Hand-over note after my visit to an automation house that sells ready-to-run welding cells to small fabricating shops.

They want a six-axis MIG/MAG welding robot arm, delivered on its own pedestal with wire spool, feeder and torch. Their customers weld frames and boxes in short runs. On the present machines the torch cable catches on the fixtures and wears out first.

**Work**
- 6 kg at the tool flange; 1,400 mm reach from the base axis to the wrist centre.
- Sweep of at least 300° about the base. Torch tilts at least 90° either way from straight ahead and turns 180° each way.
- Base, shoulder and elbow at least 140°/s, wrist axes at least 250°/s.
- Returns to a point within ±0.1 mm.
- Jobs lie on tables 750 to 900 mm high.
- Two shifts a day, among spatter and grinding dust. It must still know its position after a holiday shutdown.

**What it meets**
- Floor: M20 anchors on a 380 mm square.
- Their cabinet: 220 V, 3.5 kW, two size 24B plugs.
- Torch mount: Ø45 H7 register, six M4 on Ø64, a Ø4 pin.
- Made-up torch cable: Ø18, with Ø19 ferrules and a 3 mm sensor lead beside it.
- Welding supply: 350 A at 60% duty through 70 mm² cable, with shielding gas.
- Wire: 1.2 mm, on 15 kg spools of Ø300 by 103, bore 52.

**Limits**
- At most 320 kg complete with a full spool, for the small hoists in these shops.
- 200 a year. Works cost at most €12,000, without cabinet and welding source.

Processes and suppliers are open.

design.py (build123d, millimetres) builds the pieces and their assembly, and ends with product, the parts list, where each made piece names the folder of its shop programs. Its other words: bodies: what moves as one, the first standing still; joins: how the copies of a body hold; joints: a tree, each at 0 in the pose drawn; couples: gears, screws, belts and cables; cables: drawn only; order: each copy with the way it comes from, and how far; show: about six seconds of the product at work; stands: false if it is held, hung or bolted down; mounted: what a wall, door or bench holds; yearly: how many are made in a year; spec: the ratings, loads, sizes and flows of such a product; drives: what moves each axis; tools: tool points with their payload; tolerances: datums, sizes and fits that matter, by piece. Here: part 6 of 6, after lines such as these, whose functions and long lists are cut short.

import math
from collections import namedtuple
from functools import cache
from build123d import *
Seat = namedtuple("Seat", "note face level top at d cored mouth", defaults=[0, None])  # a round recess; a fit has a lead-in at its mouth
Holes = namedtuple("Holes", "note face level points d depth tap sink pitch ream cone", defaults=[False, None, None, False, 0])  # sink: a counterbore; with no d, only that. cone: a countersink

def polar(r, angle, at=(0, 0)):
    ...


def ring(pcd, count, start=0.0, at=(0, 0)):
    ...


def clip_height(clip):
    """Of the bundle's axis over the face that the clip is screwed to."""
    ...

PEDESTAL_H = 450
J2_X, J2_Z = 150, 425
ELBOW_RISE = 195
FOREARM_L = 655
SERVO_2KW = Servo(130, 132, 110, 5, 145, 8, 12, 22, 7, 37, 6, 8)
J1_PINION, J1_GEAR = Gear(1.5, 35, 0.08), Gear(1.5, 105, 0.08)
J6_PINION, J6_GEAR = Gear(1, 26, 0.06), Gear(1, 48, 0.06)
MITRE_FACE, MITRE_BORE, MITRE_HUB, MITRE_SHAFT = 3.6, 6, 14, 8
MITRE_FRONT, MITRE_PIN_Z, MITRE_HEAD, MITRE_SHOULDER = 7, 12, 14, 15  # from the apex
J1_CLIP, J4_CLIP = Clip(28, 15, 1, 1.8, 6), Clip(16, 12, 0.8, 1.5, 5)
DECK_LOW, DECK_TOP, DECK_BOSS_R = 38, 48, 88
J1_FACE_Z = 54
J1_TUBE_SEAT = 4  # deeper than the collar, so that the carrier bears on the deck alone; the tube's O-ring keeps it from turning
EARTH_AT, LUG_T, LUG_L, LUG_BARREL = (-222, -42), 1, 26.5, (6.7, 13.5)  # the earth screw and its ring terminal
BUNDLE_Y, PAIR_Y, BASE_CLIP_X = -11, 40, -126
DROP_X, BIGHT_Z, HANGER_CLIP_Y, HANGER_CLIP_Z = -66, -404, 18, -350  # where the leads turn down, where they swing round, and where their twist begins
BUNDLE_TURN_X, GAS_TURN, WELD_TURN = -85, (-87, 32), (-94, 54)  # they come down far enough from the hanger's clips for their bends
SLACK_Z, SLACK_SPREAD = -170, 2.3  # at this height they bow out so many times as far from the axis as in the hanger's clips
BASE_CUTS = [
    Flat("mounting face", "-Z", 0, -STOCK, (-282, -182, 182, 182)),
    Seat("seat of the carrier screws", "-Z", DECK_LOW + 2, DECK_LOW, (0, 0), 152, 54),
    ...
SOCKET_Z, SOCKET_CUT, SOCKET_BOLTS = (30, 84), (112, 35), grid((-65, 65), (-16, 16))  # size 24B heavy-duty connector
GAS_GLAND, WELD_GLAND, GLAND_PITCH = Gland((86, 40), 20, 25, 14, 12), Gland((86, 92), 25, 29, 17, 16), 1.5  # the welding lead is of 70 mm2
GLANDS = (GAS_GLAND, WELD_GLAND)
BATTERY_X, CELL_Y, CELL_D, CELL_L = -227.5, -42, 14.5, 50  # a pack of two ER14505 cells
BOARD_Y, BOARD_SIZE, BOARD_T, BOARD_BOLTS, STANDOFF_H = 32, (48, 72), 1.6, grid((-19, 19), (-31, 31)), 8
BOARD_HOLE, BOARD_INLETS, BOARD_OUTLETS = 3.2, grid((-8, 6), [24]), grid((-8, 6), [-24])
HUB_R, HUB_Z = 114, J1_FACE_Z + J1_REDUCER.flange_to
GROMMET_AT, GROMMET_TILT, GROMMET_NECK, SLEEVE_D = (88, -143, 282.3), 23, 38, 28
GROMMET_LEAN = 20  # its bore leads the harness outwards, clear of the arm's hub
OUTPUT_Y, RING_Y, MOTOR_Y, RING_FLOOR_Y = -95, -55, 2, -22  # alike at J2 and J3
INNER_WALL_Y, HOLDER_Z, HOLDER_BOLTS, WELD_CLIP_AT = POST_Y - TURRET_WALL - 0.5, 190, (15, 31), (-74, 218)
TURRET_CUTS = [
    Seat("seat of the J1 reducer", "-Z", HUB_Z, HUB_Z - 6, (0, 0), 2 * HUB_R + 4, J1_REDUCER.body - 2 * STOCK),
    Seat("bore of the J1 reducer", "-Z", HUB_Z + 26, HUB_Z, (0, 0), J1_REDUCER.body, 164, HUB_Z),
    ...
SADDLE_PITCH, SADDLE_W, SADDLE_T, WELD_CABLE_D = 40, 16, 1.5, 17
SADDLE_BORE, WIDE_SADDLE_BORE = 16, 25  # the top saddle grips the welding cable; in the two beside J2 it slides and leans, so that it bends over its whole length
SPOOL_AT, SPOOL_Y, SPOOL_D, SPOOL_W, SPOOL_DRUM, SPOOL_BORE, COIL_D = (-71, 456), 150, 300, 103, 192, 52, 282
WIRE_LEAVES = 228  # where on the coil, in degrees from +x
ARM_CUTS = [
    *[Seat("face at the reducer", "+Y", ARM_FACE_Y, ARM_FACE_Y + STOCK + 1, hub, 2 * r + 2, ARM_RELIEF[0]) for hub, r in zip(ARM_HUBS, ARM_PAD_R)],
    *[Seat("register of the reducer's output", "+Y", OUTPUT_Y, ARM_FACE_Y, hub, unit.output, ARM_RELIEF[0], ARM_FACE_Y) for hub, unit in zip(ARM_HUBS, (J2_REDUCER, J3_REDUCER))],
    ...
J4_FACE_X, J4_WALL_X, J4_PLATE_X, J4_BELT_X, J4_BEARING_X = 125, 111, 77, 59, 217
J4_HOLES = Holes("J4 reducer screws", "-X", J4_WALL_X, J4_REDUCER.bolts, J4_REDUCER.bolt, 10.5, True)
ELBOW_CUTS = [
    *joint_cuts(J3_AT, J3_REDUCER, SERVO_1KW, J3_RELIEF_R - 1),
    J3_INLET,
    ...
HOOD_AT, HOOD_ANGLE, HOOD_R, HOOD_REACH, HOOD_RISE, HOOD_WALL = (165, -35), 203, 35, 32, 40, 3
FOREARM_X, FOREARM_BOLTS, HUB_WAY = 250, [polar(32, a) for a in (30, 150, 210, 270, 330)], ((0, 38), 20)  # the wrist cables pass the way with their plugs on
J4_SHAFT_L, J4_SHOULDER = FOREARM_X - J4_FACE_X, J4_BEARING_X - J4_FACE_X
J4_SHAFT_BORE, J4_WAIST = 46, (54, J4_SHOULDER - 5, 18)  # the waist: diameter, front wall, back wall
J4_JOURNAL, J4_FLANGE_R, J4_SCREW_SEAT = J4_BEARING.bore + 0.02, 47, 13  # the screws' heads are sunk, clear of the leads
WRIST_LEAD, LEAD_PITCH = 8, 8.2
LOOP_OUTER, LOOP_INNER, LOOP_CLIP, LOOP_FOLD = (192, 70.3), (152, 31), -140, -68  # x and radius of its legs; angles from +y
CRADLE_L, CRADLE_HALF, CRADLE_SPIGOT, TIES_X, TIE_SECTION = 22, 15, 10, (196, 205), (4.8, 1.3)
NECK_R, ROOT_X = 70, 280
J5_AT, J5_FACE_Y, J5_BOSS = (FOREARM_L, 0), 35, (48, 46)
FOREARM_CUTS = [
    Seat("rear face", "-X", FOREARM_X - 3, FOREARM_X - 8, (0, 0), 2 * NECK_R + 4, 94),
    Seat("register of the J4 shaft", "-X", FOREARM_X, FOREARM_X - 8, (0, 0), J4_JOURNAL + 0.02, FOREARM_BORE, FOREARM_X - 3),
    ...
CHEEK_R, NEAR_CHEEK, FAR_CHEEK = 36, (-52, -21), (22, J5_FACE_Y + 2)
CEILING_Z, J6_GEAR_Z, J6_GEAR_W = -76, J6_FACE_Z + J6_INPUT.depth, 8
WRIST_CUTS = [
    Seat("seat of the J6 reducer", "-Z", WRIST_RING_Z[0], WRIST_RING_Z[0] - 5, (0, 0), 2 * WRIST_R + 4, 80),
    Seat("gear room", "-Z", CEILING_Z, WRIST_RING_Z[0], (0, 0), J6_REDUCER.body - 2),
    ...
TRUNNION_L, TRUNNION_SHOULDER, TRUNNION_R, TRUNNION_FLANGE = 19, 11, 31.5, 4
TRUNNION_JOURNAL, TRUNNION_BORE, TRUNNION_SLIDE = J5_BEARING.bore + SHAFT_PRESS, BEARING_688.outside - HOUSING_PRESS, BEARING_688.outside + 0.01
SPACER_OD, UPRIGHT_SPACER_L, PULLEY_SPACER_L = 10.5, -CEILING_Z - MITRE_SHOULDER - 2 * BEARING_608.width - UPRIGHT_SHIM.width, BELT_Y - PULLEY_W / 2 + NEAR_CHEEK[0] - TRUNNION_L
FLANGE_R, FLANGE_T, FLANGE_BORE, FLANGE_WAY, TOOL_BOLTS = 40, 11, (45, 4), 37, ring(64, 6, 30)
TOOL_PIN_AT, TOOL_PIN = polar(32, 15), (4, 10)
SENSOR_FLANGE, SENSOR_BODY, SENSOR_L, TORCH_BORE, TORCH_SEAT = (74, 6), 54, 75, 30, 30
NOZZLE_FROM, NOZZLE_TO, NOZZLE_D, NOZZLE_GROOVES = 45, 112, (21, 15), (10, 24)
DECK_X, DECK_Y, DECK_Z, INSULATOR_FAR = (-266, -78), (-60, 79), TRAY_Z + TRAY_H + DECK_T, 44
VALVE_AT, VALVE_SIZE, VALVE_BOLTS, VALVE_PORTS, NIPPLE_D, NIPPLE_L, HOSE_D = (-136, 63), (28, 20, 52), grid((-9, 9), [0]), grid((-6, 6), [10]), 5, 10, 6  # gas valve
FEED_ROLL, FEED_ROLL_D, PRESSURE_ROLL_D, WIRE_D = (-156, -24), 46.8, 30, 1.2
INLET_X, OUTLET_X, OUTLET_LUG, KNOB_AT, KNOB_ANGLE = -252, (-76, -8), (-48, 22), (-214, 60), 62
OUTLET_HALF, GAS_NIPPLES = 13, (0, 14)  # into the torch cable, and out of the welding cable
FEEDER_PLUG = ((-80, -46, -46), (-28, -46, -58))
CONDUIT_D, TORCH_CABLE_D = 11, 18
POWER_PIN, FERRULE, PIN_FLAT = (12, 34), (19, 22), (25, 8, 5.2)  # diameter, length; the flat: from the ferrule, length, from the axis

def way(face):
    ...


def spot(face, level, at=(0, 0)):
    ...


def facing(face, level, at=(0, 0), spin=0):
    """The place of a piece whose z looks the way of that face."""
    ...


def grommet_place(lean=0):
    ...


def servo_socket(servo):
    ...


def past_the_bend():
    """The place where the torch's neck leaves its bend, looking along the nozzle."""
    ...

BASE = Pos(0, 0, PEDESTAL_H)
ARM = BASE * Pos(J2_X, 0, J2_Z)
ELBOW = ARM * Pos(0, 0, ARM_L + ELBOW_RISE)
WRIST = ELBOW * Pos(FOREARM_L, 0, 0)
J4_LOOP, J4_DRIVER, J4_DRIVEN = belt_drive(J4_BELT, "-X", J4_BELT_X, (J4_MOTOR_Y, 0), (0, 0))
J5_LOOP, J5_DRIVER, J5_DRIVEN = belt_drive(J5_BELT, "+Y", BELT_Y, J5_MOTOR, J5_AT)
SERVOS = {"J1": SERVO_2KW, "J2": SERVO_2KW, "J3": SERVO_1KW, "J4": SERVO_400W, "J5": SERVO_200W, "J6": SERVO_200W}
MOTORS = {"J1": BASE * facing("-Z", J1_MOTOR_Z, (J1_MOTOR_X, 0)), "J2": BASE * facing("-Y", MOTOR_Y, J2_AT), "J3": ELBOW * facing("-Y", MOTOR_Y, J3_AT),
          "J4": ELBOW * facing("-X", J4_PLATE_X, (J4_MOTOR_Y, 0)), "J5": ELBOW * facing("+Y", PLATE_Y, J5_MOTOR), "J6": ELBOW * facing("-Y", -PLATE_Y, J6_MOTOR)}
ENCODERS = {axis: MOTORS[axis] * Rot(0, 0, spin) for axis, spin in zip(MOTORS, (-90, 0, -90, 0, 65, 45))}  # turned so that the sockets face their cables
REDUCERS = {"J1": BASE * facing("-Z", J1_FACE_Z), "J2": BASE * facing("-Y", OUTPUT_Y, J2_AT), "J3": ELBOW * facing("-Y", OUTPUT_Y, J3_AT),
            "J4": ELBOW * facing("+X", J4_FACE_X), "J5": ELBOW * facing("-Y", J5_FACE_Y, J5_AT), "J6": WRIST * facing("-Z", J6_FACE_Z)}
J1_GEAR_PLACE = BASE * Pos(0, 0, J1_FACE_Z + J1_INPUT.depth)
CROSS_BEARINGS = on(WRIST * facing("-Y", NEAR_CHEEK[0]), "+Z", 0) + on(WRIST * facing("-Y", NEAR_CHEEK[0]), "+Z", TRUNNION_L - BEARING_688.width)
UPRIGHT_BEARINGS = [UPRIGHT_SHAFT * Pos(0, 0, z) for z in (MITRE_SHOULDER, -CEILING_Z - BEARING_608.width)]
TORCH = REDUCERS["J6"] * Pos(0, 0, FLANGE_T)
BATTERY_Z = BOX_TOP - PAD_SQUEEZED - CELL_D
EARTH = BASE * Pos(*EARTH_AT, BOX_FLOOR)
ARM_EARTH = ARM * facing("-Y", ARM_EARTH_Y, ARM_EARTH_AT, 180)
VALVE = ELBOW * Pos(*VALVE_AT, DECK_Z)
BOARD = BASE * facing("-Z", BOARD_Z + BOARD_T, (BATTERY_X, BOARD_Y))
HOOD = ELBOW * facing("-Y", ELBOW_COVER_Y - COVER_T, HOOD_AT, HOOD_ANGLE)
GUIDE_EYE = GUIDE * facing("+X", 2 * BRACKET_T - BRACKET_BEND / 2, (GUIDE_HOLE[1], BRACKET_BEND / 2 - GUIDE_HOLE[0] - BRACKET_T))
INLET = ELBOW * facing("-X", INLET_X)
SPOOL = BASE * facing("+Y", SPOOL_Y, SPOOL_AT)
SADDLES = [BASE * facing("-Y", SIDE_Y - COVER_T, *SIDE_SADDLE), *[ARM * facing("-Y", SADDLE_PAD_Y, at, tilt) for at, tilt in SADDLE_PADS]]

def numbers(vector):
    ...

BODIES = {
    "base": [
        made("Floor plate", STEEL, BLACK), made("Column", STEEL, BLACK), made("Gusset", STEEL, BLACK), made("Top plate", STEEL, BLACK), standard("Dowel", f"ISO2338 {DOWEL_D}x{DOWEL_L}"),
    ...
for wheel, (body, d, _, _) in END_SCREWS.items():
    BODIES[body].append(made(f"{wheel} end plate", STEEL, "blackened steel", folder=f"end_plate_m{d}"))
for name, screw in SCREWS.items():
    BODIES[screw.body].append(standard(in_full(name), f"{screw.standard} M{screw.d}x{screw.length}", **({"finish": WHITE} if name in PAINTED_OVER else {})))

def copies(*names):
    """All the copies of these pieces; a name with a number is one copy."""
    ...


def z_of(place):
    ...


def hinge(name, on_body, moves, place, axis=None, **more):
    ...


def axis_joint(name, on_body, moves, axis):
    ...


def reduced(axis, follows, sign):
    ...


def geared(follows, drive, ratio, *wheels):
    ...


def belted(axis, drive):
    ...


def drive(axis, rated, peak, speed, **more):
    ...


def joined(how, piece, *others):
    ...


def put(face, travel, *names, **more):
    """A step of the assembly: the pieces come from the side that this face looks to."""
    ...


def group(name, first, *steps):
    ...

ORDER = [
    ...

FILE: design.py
    put("-X", 40, "Inlet fitting"), put("+X", 20, "Feeder outlet", "Liner seal"), put("+X", 800, "Feeder power pin"), put("-Z", 20, "Feeder pin screw"),
    group("side cover", ["Side cover"], put("+Y", 20, "Saddle nut")),  # the nuts are pressed in before the cover is coated
    put("-Y", 60, "Grommet"), put("-Y", 30, "@side cover"), put("-Y", 40, "Side cover screw"), put("-Y", 30, "Side saddle", "Arm saddle", "Top saddle"), put("-Y", 40, "Side saddle screw", "Arm saddle screw"),
    put("-Y", 110, "Socket plate"), put("-Y", 110, "Socket plate screw"), put("-Y", 110, "Welding socket"), put("-Y", 110, "Welding socket screw"),
    group("top cover", ["Top cover"], put("-Z", 60, "Window shroud")), put("+Z", 25, "@top cover", path=[[0, 0, 35], [-260, 0, 0]]), put("+Z", 40, "Top cover screw", "Top cover bolt"),
    group("spool carrier", ["Spool post"], put("-Y", 30, "Spool plate"), put("+Y", 30, "Guide arm"), put("+Y", 60, "Spindle", "Spool hub"), put("-Y", 50, "Spindle screw"),
          put(z_of(GUIDE_EYE), 30, "Guide fitting"), put(-z_of(GUIDE_EYE), 30, "Guide nut")),
    put("+Y", 100, "@spool carrier"), put("+Y", 90, "Post screw"), put("+Y", 140, "Spool", "Wire coil"), put("+Y", 40, "Spool nut"),
    group("connector plate", ["Connector plate"], put("-X", 30, "Panel socket", "Cable gland", "Welding gland"), put("-X", 70, "Panel socket screw")), put("-X", 30, "@connector plate"),
    put("-X", 70, "Connector plate screw"), put("-X", 40, "Plug hood"),
]


def at(body, frame, *points):
    return [(body, (frame * Pos(*p)).position) for p in points]


def into(axis, body, lead):
    """The last corner of a motor's cable, and its plug."""
    x, y, z = servo_socket(SERVOS[axis])
    return at(body, ENCODERS[axis], (x, y + lead, z), (x, y, z))


def entry(body, point, heading):
    return [body, numbers(point), numbers(heading.normalized())]


def laid(d, *corners, finish="black rubber"):
    """A cable that runs straight from corner to corner and bends round each with a radius of a little over three diameters."""
    through = [entry(*corners[0], corners[1][1] - corners[0][1])]
    for (_, a), (body, b), (_, c) in zip(corners, corners[1:], corners[2:]):
        come, go = (b - a).normalized(), (c - b).normalized()
        lead = max(3.2 * d * math.tan(math.radians(come.get_angle(go)) / 2), d / 2)
        through += [entry(body, b - come * lead, come), entry(body, b + go * lead, go)]
    return {"d": d, "finish": finish, "through": [*through, entry(*corners[-1], corners[-1][1] - corners[-2][1])]}


def hung(d, *points):
    """A cable that swings freely through its points."""
    steps = [(b - a).normalized() for (_, a), (_, b) in zip(points, points[1:])]
    return {"d": d, "finish": "black rubber", "through": [entry(*point, come + go) for point, come, go in zip(points, steps[:1] + steps, steps + steps[-1:])]}


def through_j1(d, inlet, turn, clip, place, *onward):
    """A lead from its inlet and the clip under the deck down into the column. From turn it swings round into the hanger's clip, and it rises in a slack bow to its place in the tube."""
    _, y, z = inlet[-1]
    low, free, mouth = BIGHT_Z - clip[0], HANGER_CLIP_Z + J1_CLIP.band, J1_FACE_Z - J1_TUBE_SEAT
    fixed = laid(d, *at("base", BASE, *inlet, (DROP_X + z - UNDER_DECK, y, z), (*turn, low), (*clip, low), (*clip, free)))
    bow = entry(*at("base", BASE, (*[SLACK_SPREAD * v for v in clip], SLACK_Z))[0], way("+Z"))
    rising = laid(d, *at("base", BASE, (*place, mouth)), *onward)
    return fixed | {"through": [*fixed["through"], bow, *rising["through"]]}


def in_the_bundle(lead, socket_z, top, *onward):
    """From a socket through the clips of deck and hanger, the J1 tube and the turret's clip."""
    d, x, across = lead
    y, z = BUNDLE_Y + across, UNDER_DECK - x
    inlet = [(-264, y, socket_z), (-240, y, socket_z), (-200, y, z + 5), (BASE_CLIP_X - 11, y, z)]
    return through_j1(d, inlet, (BUNDLE_TURN_X - x, across - HANGER_CLIP_Y), (x, across - HANGER_CLIP_Y), (x, y), *at("turret", BASE, (x, y, top)), *onward)


def in_the_pair(size, aside, turn, place, corner):
    """From a gland the same way to the welding socket; aside: its place in the clips."""
    y, z = PAIR_Y + aside, WELD_CLIP_AT[1] + aside
    inlet = [(-276, *size.at), (-236, *size.at), (-203 + aside, y, UNDER_DECK), (BASE_CLIP_X - 11, y, UNDER_DECK)]
    return through_j1(size.cable, inlet, turn, (aside, HANGER_CLIP_Y), place, *at("turret", BASE, (*place, z), (corner, WELD_CLIP_Y, z), (-90, WELD_CLIP_Y, z), (-179, 66, z), (-179, -73, z)))


def on_the_board(socket):
    return at("base", BOARD, (*socket, 27), (*socket, BOARD_T))

def rolling_loop(side, *onward):
    """A wrist lead from the hood through the clip, along the floor, back round the waist and through the guide; side is -1 for the inner lead of the fold."""
    shift = side * LEAD_PITCH / 2
    (front, outer), (back, inner), z = (LOOP_OUTER[0] + shift, LOOP_OUTER[1]), (LOOP_INNER[0] - shift, LOOP_INNER[1]), HUB_WAY[0][1]
    here = lambda x, across: (ELBOW * Pos(x, *across)).position
    round_it = lambda body, x, r, angle, sense: entry(body, here(x, polar(r, angle)), Vector(0, *polar(sense, angle + 90)))
    clip, fold, bend = polar(outer, LOOP_CLIP), math.dist((front, outer), (back, inner)) / 2, J4_FACE_X + J4_WAIST[1] - CRADLE_L - LOOP_INNER[0]
    wrap = LOOP_FOLD + 270 - math.degrees(bend / inner)
    fixed = laid(WRIST_LEAD, *at("elbow", ELBOW, (front - 34, -118, -30), (front, *polar(22, LOOP_CLIP - 90, clip)), (front, *clip)))
    rolling = [*[round_it("elbow", front, outer, angle, 1) for angle in ((LOOP_CLIP + LOOP_FOLD) / 2, LOOP_FOLD)],
               *[entry("elbow", here((front + back) / 2 + (front - back) / 2 * c, polar(fold * s, LOOP_FOLD + 90, polar((outer + inner) / 2 + (outer - inner) / 2 * c, LOOP_FOLD))),
                       Vector((back - front) / 2 * s, *polar(fold * c, LOOP_FOLD + 90, polar((inner - outer) / 2 * s, LOOP_FOLD)))) for c, s in ring(2, 12)[1:6]],
               *[round_it("elbow" if k < 3 else "forearm", back, inner, LOOP_FOLD - wrap * k / 5, -1) for k in range(6)]]
    rising = hung(WRIST_LEAD, *[("forearm", here(back + (bend + shift) * (1 - c), polar(inner + (z - inner) * s * s, 90 + math.degrees(bend / inner * (1 - s) - shift / z * s)))) for c, s in ring(2, 24)[:7]])
    tied = laid(WRIST_LEAD, *at("forearm", ELBOW, (LOOP_INNER[0] + bend, shift, z)), *onward)
    return fixed | {"through": [*fixed["through"], *rolling, *rising["through"][1:-1], *tied["through"]]}


HARNESS = BASE * grommet_place(GROMMET_LEAN)
BRANCH = (-14, -145, 400)  # the feeder's lead and the arm's earth core leave the harness inside the lower arm
# The leads in the J1 bundle, each with its diameter and its place. Those of J3 to J6 and the feeder share one sleeve from the grommet on.
J1_LEAD, J2_LEAD = (10, -9, -1), (10, -4, 8)
ARM_LEADS = [(WRIST_LEAD, 0, 0), (10, -2, -8.8), (WRIST_LEAD, 7, -7), (8, 10, 0.5), (9, 5.4, 7.8)]
UNDER_DECK, WELD_CLIP_Y = DECK_LOW - clip_height(J1_CLIP), INNER_WALL_Y - clip_height(J1_CLIP)
# the torch cable bows up in the fork: that is the slack which it needs with the wrist straight
TORCH_WAY = [entry(*point, way(face)) for point, face in zip(
    [*at("elbow", ELBOW, (OUTLET_X[1] + FERRULE[1], 0, 0), (J4_FACE_X, 0, 0)), *at("forearm", ELBOW, (ROOT_X, 0, 0), (420, 0, -8), (FOREARM_L - 85, 0, 48)), *at("wrist", WRIST, (0, 0, -50)),
     *at("flange", TORCH, (0, 0, TORCH_SEAT - FERRULE[1]))],
    ("+X", "+X", "+X", "+X", "+X", "-Z", "-Z"))]

# Supply. The controller stands in its own cabinet, with the mains breaker, a fuse for each rail, and the stop button that cuts its six drives; two trunk cables come from it.
#   X1, upper hood: J1 and J2, each 220 V three-phase, 11 A rated and 33 A peak from a 2 kW drive, brake 24 V 0.8 A, encoder 5 V and RS-485.
#   X2, lower hood: J3 (5.5 A, brake 0.5 A), J4 (2.8 A), J5 and J6 (1.6 A each; these three brakes 0.3 A), each from its own drive, with its encoder; they share the arm's harness.
#   X2 also carries the feeder's lead: 24 V 3 A for its motor, 24 V 0.3 A for the gas valve, and the collision sensor's contact, to the stop input.
#   That contact has an insulated pair in the torch cable's jacket: one end breaks out to the feeder's plug, the other to the sensor. The short lead at the neck senses a touch of the nozzle.
#   The code pins of X1 and X2 are set the opposite way round, so that neither hood goes onto the other's socket
#   Earth: from X1's earth contact to a screw of its own in the base; a core in each motor's cable earths that motor and the link that carries it; a core of the harness earths the lower arm.
#   Encoder backup: 3.6 V 0.1 mA from the battery pack through the battery board's diodes and fuse to the encoder pairs at X1 and X2.
#   Upper gland: welding current, 350 A at 60% duty in 70 mm2, from the welding source, whose return lead goes to the work. Lower gland: shielding gas.
#   Both go to the turret's socket, and in one cable up the arm to the feeder's outlet. There the gas passes the valve; current, gas and wire go on in the torch cable.
CABLES = [
    *[hung(24, *at("base", BASE, (-357, -94, z), (-357, -96, z), (-364, -147 - out, z - 22), (-376, -170 - out, z - 80), (-380, -172 - out, -330), (-380, -197 - out, -412), (-380, -275 - out, -438), (-380, -420, -438)))
      for z, out in ((SOCKET_Z[1], 22), (SOCKET_Z[0], 0))],
    *[laid(d, *at("base", BASE, (-276, y, z), (x, y, z), (x, y, d / 2 - PEDESTAL_H), (x, y + 200, d / 2 - PEDESTAL_H))) for ((y, z), *_, d), x in zip(GLANDS, (-343, -380))],
    laid(3.5, *at("base", EARTH, (0, -LUG_L, LUG_BARREL[0] / 2), (0, -55, LUG_BARREL[0] / 2)), *at("base", BASE, (EARTH_AT[0], -97, 84), (-240, -48, 84), (-264, -48, 84)), finish="#9ab52c plastic"),
    in_the_bundle(J1_LEAD, SOCKET_Z[1], 210, *into("J1", "turret", 35)),
    in_the_bundle(J2_LEAD, SOCKET_Z[1], 232, *at("turret", BASE, (0, 54, 270), (0, 58, 480), (20, 80, 545)), *into("J2", "turret", 59)),
    laid(6, *at("turret", BASE, (-4, -3, 212), (-4, -3, 234), (7, 64, 268), (7, 64, 330), (20, 90, 465), (J2_X - SERVO_2KW.frame / 2 + 0.5, 90, 465))),  # the lead of the J2 brake branches off
    *[in_the_bundle(lead, SOCKET_Z[0] - lead[1], 238 + lead[2], *at("turret", HARNESS, (u, v, -46), (u, v, -6))) for lead, (u, v) in zip(ARM_LEADS, ring(16, 5, 162))],
    in_the_pair(GAS_GLAND, -8, GAS_TURN, (-8, 13), -42),
    in_the_pair(WELD_GLAND, 6, WELD_TURN, (6, 16), -36),
    *[laid(1.5, *at("base", BASE, (BATTERY_X - 20 + pin, CELL_Y, BATTERY_Z), (BATTERY_X - 20 + pin, CELL_Y, 108)), *on_the_board(polar(pin, 0, BOARD_INLETS[0])), finish=finish)
      for pin, finish in ((0, "red plastic"), (2.5, "black plastic"))],
    *[laid(3, *at("base", BASE, (-264, 50, z), (-246, 50, z)), *on_the_board(outlet)) for outlet, z in zip(BOARD_OUTLETS, SOCKET_Z[::-1])],
    hung(SLEEVE_D, *at("turret", HARNESS, (0, 0, -6), (0, 0, 20)), *at("turret", ARM, (-35, -165, -88), (-12, -164, -48)),
         *at("lower arm", ARM, (4, -152, 5), (0, -146, 48), (-8, -144.5, 90), (-13, -145, 140), (-18, -145, 300), BRANCH)),
    hung(SLEEVE_D, *at("lower arm", ARM, BRANCH, (-9, -145.5, 470), (-5, -145.5, 506), (3, -152, 555)), *at("elbow", ELBOW, (40, -167, -140), (92, -142, -76)), *at("elbow", HOOD, (HOOD_REACH, 0, 21), (4, 0, 21))),
    laid(3.5, *at("lower arm", ARM_EARTH, (0, -LUG_L, LUG_BARREL[0] / 2), (0, -LUG_L - 12, LUG_BARREL[0] / 2)),  # the earth core lies slack on the arm's back wall, under the harness
         *at("lower arm", ARM, (-1, -122.5, 105), (-4, -122.5, 155), (-6, -106.5, 185), (-14, -106.5, 425), (-14, -145, 425), BRANCH), finish="#9ab52c plastic"),
    laid(9, *at("elbow", ELBOW, (160, -118, -44), (161, -88, -44), (168, -52, -87), (160, -14, -102), (116, -12, -130), (116, 134, -130)), *into("J3", "elbow", 60)),
    laid(8, *at("elbow", ELBOW, (170, -118, -46), (171, -92, -46), (179, -52, -94), (172, -8, -102), (127, -8, -120), (127, 124, -120)), *into("J4", "elbow", 70)),
    rolling_loop(-1, *at("forearm", ELBOW, (299, -LEAD_PITCH / 2, 38)), *into("J5", "forearm", 0)[1:]),
    rolling_loop(1, *at("forearm", ELBOW, (308, LEAD_PITCH / 2, 38), (308, -37, 92), (386, -37, 92)), *into("J6", "forearm", WRIST_LEAD / 2)[:1]),
    hung(WELD_CABLE_D, *at("turret", BASE, (-176, -121, 218), (-176, -124, 218), (-158, -165, 211), (-120, -180, 202), (-62, -181, 196), (10, -181, 204), (66, -180, 226)),
         *at("turret", SADDLES[0], (0, 0, WIDE_SADDLE_BORE / 2)), *at("lower arm", ARM, (-22, -183, -118), (16, -186, -62), (25, -187, -10), (8, -184, 40)), *at("lower arm", SADDLES[1], (0, 0, WIDE_SADDLE_BORE / 2)),
         *at("lower arm", ARM, (-35, -179, 143), (-42, -178, 196), (-31, -178, 322), (-21, -179, 440)), *at("lower arm", SADDLES[2], (0, 0, SADDLE_BORE / 2)),
         *at("elbow", ELBOW, (-4, -186, -190), (9, -165, -112), (20, -118, -35), (22, -80, 18), (-2, -40, 50), (-35, -10, 44), (-48, 0, 22))),
    hung(10, *at("lower arm", ARM, BRANCH, (-29, -146, 470), (-29, -148, 520), (-24, -152, 560)), *at("elbow", ELBOW, (-14, -160, -140), (-9, -128, -84), (-4, -82, -62), (-12, -52, -60), FEEDER_PLUG[1])),
    *[laid(HOSE_D, *at("elbow", ELBOW, (OUTLET_LUG[0], OUTLET_HALF + NIPPLE_L, z), (OUTLET_LUG[0], VALVE_AT[1] + y, z), (-66, VALVE_AT[1] + y, DECK_Z + high)),
           *at("elbow", VALVE, (VALVE_SIZE[0] / 2 + NIPPLE_L, y, high))) for z, (y, high) in zip(GAS_NIPPLES, VALVE_PORTS)],
    laid(3, *at("elbow", ELBOW, (-108, 14, -4), (-108, VALVE_AT[1], -4), (*VALVE_AT, -4)), *at("elbow", VALVE, (0, 0, VALVE_SIZE[2]))),
    laid(WIRE_D, *at("turret", BASE, spot("Y", SPOOL_Y + SPOOL_W / 2, polar((COIL_D + WIRE_D) / 2, WIRE_LEAVES, SPOOL_AT))), *at("turret", GUIDE_EYE, (0, 0, -14), (0, 0, 92)), finish="copper"),
    laid(WIRE_D, *at("elbow", INLET, (0, 0, 92)), *at("elbow", ELBOW, (OUTLET_X[1] + FERRULE[1], 0, 0)), finish="copper"),
    # the conduit's loop is long enough for the arm at full stretch
    hung(CONDUIT_D, *at("turret", GUIDE_EYE, (0, 0, 92), (0, 0, 96)), *at("turret", BASE, (-440, 204, 560), (-520, 204, 568), (-800, 185, 585), (-1080, 145, 690), (-1190, 105, 900)),
         *at("elbow", ELBOW, (-1210, 55, -105), (-920, 12, -16), (-592, 0, -2), (-464, 0, 1)), *at("elbow", INLET, (0, 0, 92))),
    {"d": TORCH_CABLE_D, "finish": "black rubber", "through": TORCH_WAY},
    {"d": 3, "finish": "black rubber", "through": [*laid(3, *at("elbow", ELBOW, (-52, -46, -40), (-52, -46, -22), (-2, -30, -22), (25, 0, 0), (60, 0, 0)))["through"], *TORCH_WAY[1:-1],
                                                   *laid(3, *at("flange", TORCH, (0, 0, -36), (0, 0, -18), (12, 0, 3), (12, 0, TORCH_SEAT)))["through"]]},
    hung(7, *at("flange", TORCH, (-38, 0, 72), (-53, 0, 86), (-47, 0, 107), (-28, 0, 118), (-14, 0, 120))),
]


def held(cuts, datum, *faces):
    """A casting's fits are held to H7, the holes for its reducers stand true to them, and so do the faces that set a gear or a gap."""
    fits = [{"at": numbers(spot(cut.face, (cut.level + cut.mouth) / 2, cut.at)), "d": cut.d, "size": "H7", "position": 0.1} for cut in cuts if isinstance(cut, Seat) and cut.mouth is not None]
    holes = [{"at": numbers(spot(cut.face, cut.level, p) - way(cut.face) * 3), "position": 0.2} for cut in cuts if isinstance(cut, Holes) and "reducer" in cut.note for p in cut.points]
    return {"general": "ISO 2768-mK", "datums": [list(datum)], "features": fits + holes + [{"at": list(point), "place": 0.1} for point in faces]}


def journals(*points):
    return {"general": "ISO 2768-mK", "features": [{"at": [0, r, z], "size": "js6", "ra": 0.8} for r, z in points]}


product = {
    "name": "Six-axis arc welding robot",
    "yearly": 200,
    "pieces": {name: piece for entries in BODIES.values() for pieces in entries for name, piece in pieces.items()},
    "bodies": {body: copies(*[name for pieces in entries for name in pieces]) for body, entries in BODIES.items()},
    "joins": [
        *joined("weld", "Column", "Floor plate", "Top plate", "Gusset"), *joined("weld", "Floor plate", "Gusset"), *joined("weld", "Spool plate", "Spool post", "Guide arm"),
        *joined("weld", "Feeder tray", "Feeder deck"), *joined("press", "Top plate", "Dowel", "Diamond pin"), *joined("glue", "J1 stop", "Stop buffer"), *joined("glue", "Battery lid", "Battery pad"),
        *joined("glue", "Top cover", "Window shroud"), *joined("press", "Turret", "J1 seal", "J2 seal"), *joined("press", "Side cover", "Saddle nut"),
        *[[hood, socket, "snap"] for hood, socket in zip(copies("Plug hood"), copies("Panel socket"))],  # two levers latch each hood
        *joined("snap", "Turret", "Grommet"),  # it is slid into an open slot, which the side cover shuts
        *joined("snap", "Elbow housing", "Port grommet"), *joined("glue", "Elbow housing", "Zero plate"), *joined("tie", "J4 shaft", "Cable tie"), *joined("tie", "Lead guide", "Cable tie"), *joined("glue", "Tool flange", "J6 sleeve"),
        *joined("press", "Elbow housing", "J3 seal"), *joined("press", "J4 seal ring", "J4 seal"), *joined("press", "J4 shaft", "J4 bearing inner ring", "J4 stop pin"),
        *joined("press", "J5 trunnion", "J5 bearing inner ring", "Cross bearing outer ring-1", "Cross seal"), *joined("press", "Wrist housing", "J6 seal"), *joined("press", "Tool flange", "Tool pin"),
        *joined("press", "Forearm", "J5 stop pin"), *joined("glue", "J4 stop pin", "J4 stop sleeve"), *joined("glue", "J5 stop pin", "J5 stop sleeve"),
        *joined("press", "Cross pin", "Cross shaft", "Cross mitre gear"), *joined("press", "Upright pin", "Upright shaft", "Upright mitre gear"), *joined("snap", "Collision sensor", "Sensor boot")],
    "joints": [
        axis_joint("J1", "base", "turret", "+Z"), axis_joint("J2", "turret", "lower arm", "+Y"), axis_joint("J3", "lower arm", "elbow", "+Y"),
        axis_joint("J4", "elbow", "forearm", "+X"), axis_joint("J5", "forearm", "wrist", "+Y"), axis_joint("J6", "wrist", "flange", "+Z"),
        hinge("J1 input", "turret", "J1 input", J1_GEAR_PLACE), hinge("J1 rotor", "turret", "J1 rotor", MOTORS["J1"], "+Z"), hinge("J2 rotor", "turret", "J2 rotor", MOTORS["J2"], "+Y"),
        hinge("J3 rotor", "elbow", "J3 rotor", MOTORS["J3"], "+Y"), hinge("J4 input", "elbow", "J4 input", J4_DRIVEN, "+X"), hinge("J4 rotor", "elbow", "J4 rotor", MOTORS["J4"], "+X"),
        hinge("J5 input", "forearm", "J5 input", J5_DRIVEN), hinge("J5 rotor", "forearm", "J5 rotor", MOTORS["J5"]), hinge("J6 input", "wrist", "J6 input", WRIST * Pos(0, 0, J6_GEAR_Z)),
        hinge("upright shaft", "wrist", "upright shaft", UPRIGHT_BEARINGS[0], "+Z"), hinge("cross shaft", "wrist", "cross shaft", CROSS_BEARINGS[0]), hinge("J6 rotor", "forearm", "J6 rotor", MOTORS["J6"]),
        hinge("wire feed", "elbow", "feed roll", ELBOW * facing("+Y", 0, FEED_ROLL)),
        hinge("spool", "turret", "spool", SPOOL, holds_by=copies("Spindle", "Spool hub"))],
    "couples": [
        reduced("J1", "J1 input", -1), geared("J1 rotor", "J1 input", -J1_GEAR.teeth / J1_PINION.teeth, "J1 pinion", "J1 centre gear"), reduced("J2", "J2 rotor", 1), reduced("J3", "J3 rotor", -1),
        reduced("J4", "J4 input", -1), belted("J4", "J4 input"), reduced("J5", "J5 input", -1), belted("J5", "J5 input"), reduced("J6", "J6 input", -1),
        geared("upright shaft", "J6 input", -J6_GEAR.teeth / J6_PINION.teeth, "J6 pinion", "J6 gear"), geared("cross shaft", "upright shaft", 1, "Cross mitre gear", "Upright mitre gear"),
        belted("J6", "cross shaft")],
    # Each drive is rated at the weaker of its motor and its reducer. At full stretch with torch and payload J2 holds 521. That is over its reducer's 412, which is a mean for its life,
    # but under the 620 that its motor gives without a break, and about half of the 1029 that the reducer allows at start and stop.
    # The J6 motor brings 1.06 N m to its reducer. Drag takes about 0.65 of that, and the rated 13 N m takes 0.26.
    "drives": [drive("J1", 490, 1225, 259), drive("J2", 412, 1029, 160), drive("J3", 167, 412, 296), drive("J4", 51, 127, 294), drive("J5", 29, 56, 294), drive("J6", 13, 34, 427, **{"with": "J5"}),
               {"joint": "wire feed", "by": copies("Feeder", "Feed roll"), "rated": 2.5, "peak": 6, "speed": 816, "brake": False}],
    "tools": [{"on": "Tool flange-1", "at": numbers((REDUCERS["J6"] * Pos(0, 0, FLANGE_T)).position), "payload_kg": 6}],
    "cables": CABLES,
    "order": ORDER,
    "show": [
        {"move": {"J1": -40, "J2": 30, "J3": 12, "J4": 20, "J5": -35, "J6": 70}, "seconds": 1.5},
        {"move": {"J1": 25, "J2": 38, "J3": 2, "J4": -20, "J5": -42, "J6": -160, "wire feed": 1440, "spool": 240}, "seconds": 3, "steady": True},
        {"move": {"J1": 0, "J2": 0, "J3": 0, "J4": 0, "J5": 0, "J6": 0}, "seconds": 1.5}],
    "stands": False,
    "mounted": copies("Floor plate"),
    "tolerances": {
        "Base": held(BASE_CUTS, (150, 130, 0)), "Turret": held(TURRET_CUTS, (0, 96, HUB_Z)), "Lower arm": held(ARM_CUTS, (0, OUTPUT_Y, 50)), "Elbow housing": held([*ELBOW_CUTS, J4_HOLES], (64, RING_Y, -ELBOW_RISE)),
        "Forearm": held(FOREARM_CUTS, (FOREARM_X, 30, 0)), "Wrist housing": held(WRIST_CUTS, (0, J5_FACE_Y, 0), (25, 20, CEILING_Z), (0, NEAR_CHEEK[0], -50)),
        "Upright spacer": {"general": "ISO 2768-mK", "datums": [[0, SPACER_OD / 2 - 0.6, 0]], "features": [{"at": [0, SPACER_OD / 2 - 0.6, UPRIGHT_SPACER_L], "place": 0.05}]},
        "J4 shaft": journals((J4_JOURNAL / 2, J4_SHOULDER + 6)), "J5 trunnion": journals((TRUNNION_JOURNAL / 2, TRUNNION_L - 4), (TRUNNION_BORE / 2, 2), (TRUNNION_SLIDE / 2, TRUNNION_L - 2)),
        "Tool flange": {"general": "ISO 2768-mK", "features": [{"at": [0, FLANGE_BORE[0] / 2, FLANGE_T - 2], "size": "H7"}, {"at": [*TOOL_PIN_AT, FLANGE_T - 2], "position": 0.05}]},
        "Cross shaft": journals((MITRE_SHAFT / 2, MITRE_SHOULDER + 3)), "Upright shaft": journals((MITRE_SHAFT / 2, MITRE_SHOULDER + 3))},
    "spec": {"grams": 284000,  # estimated: pieces with a full spool 277 kg, cables and hoses 7 kg
             "volts": 220, "watts": 3500,
             "flows": [{"of": "shielding gas", "bar": 0.2, "in": numbers((TORCH * Pos(0, 0, TORCH_SEAT - FERRULE[1] + 4)).position), "out": numbers((TORCH * past_the_bend() * Pos(5.3, 0, NOZZLE_TO - 5)).position), "bore": 2}]},
}
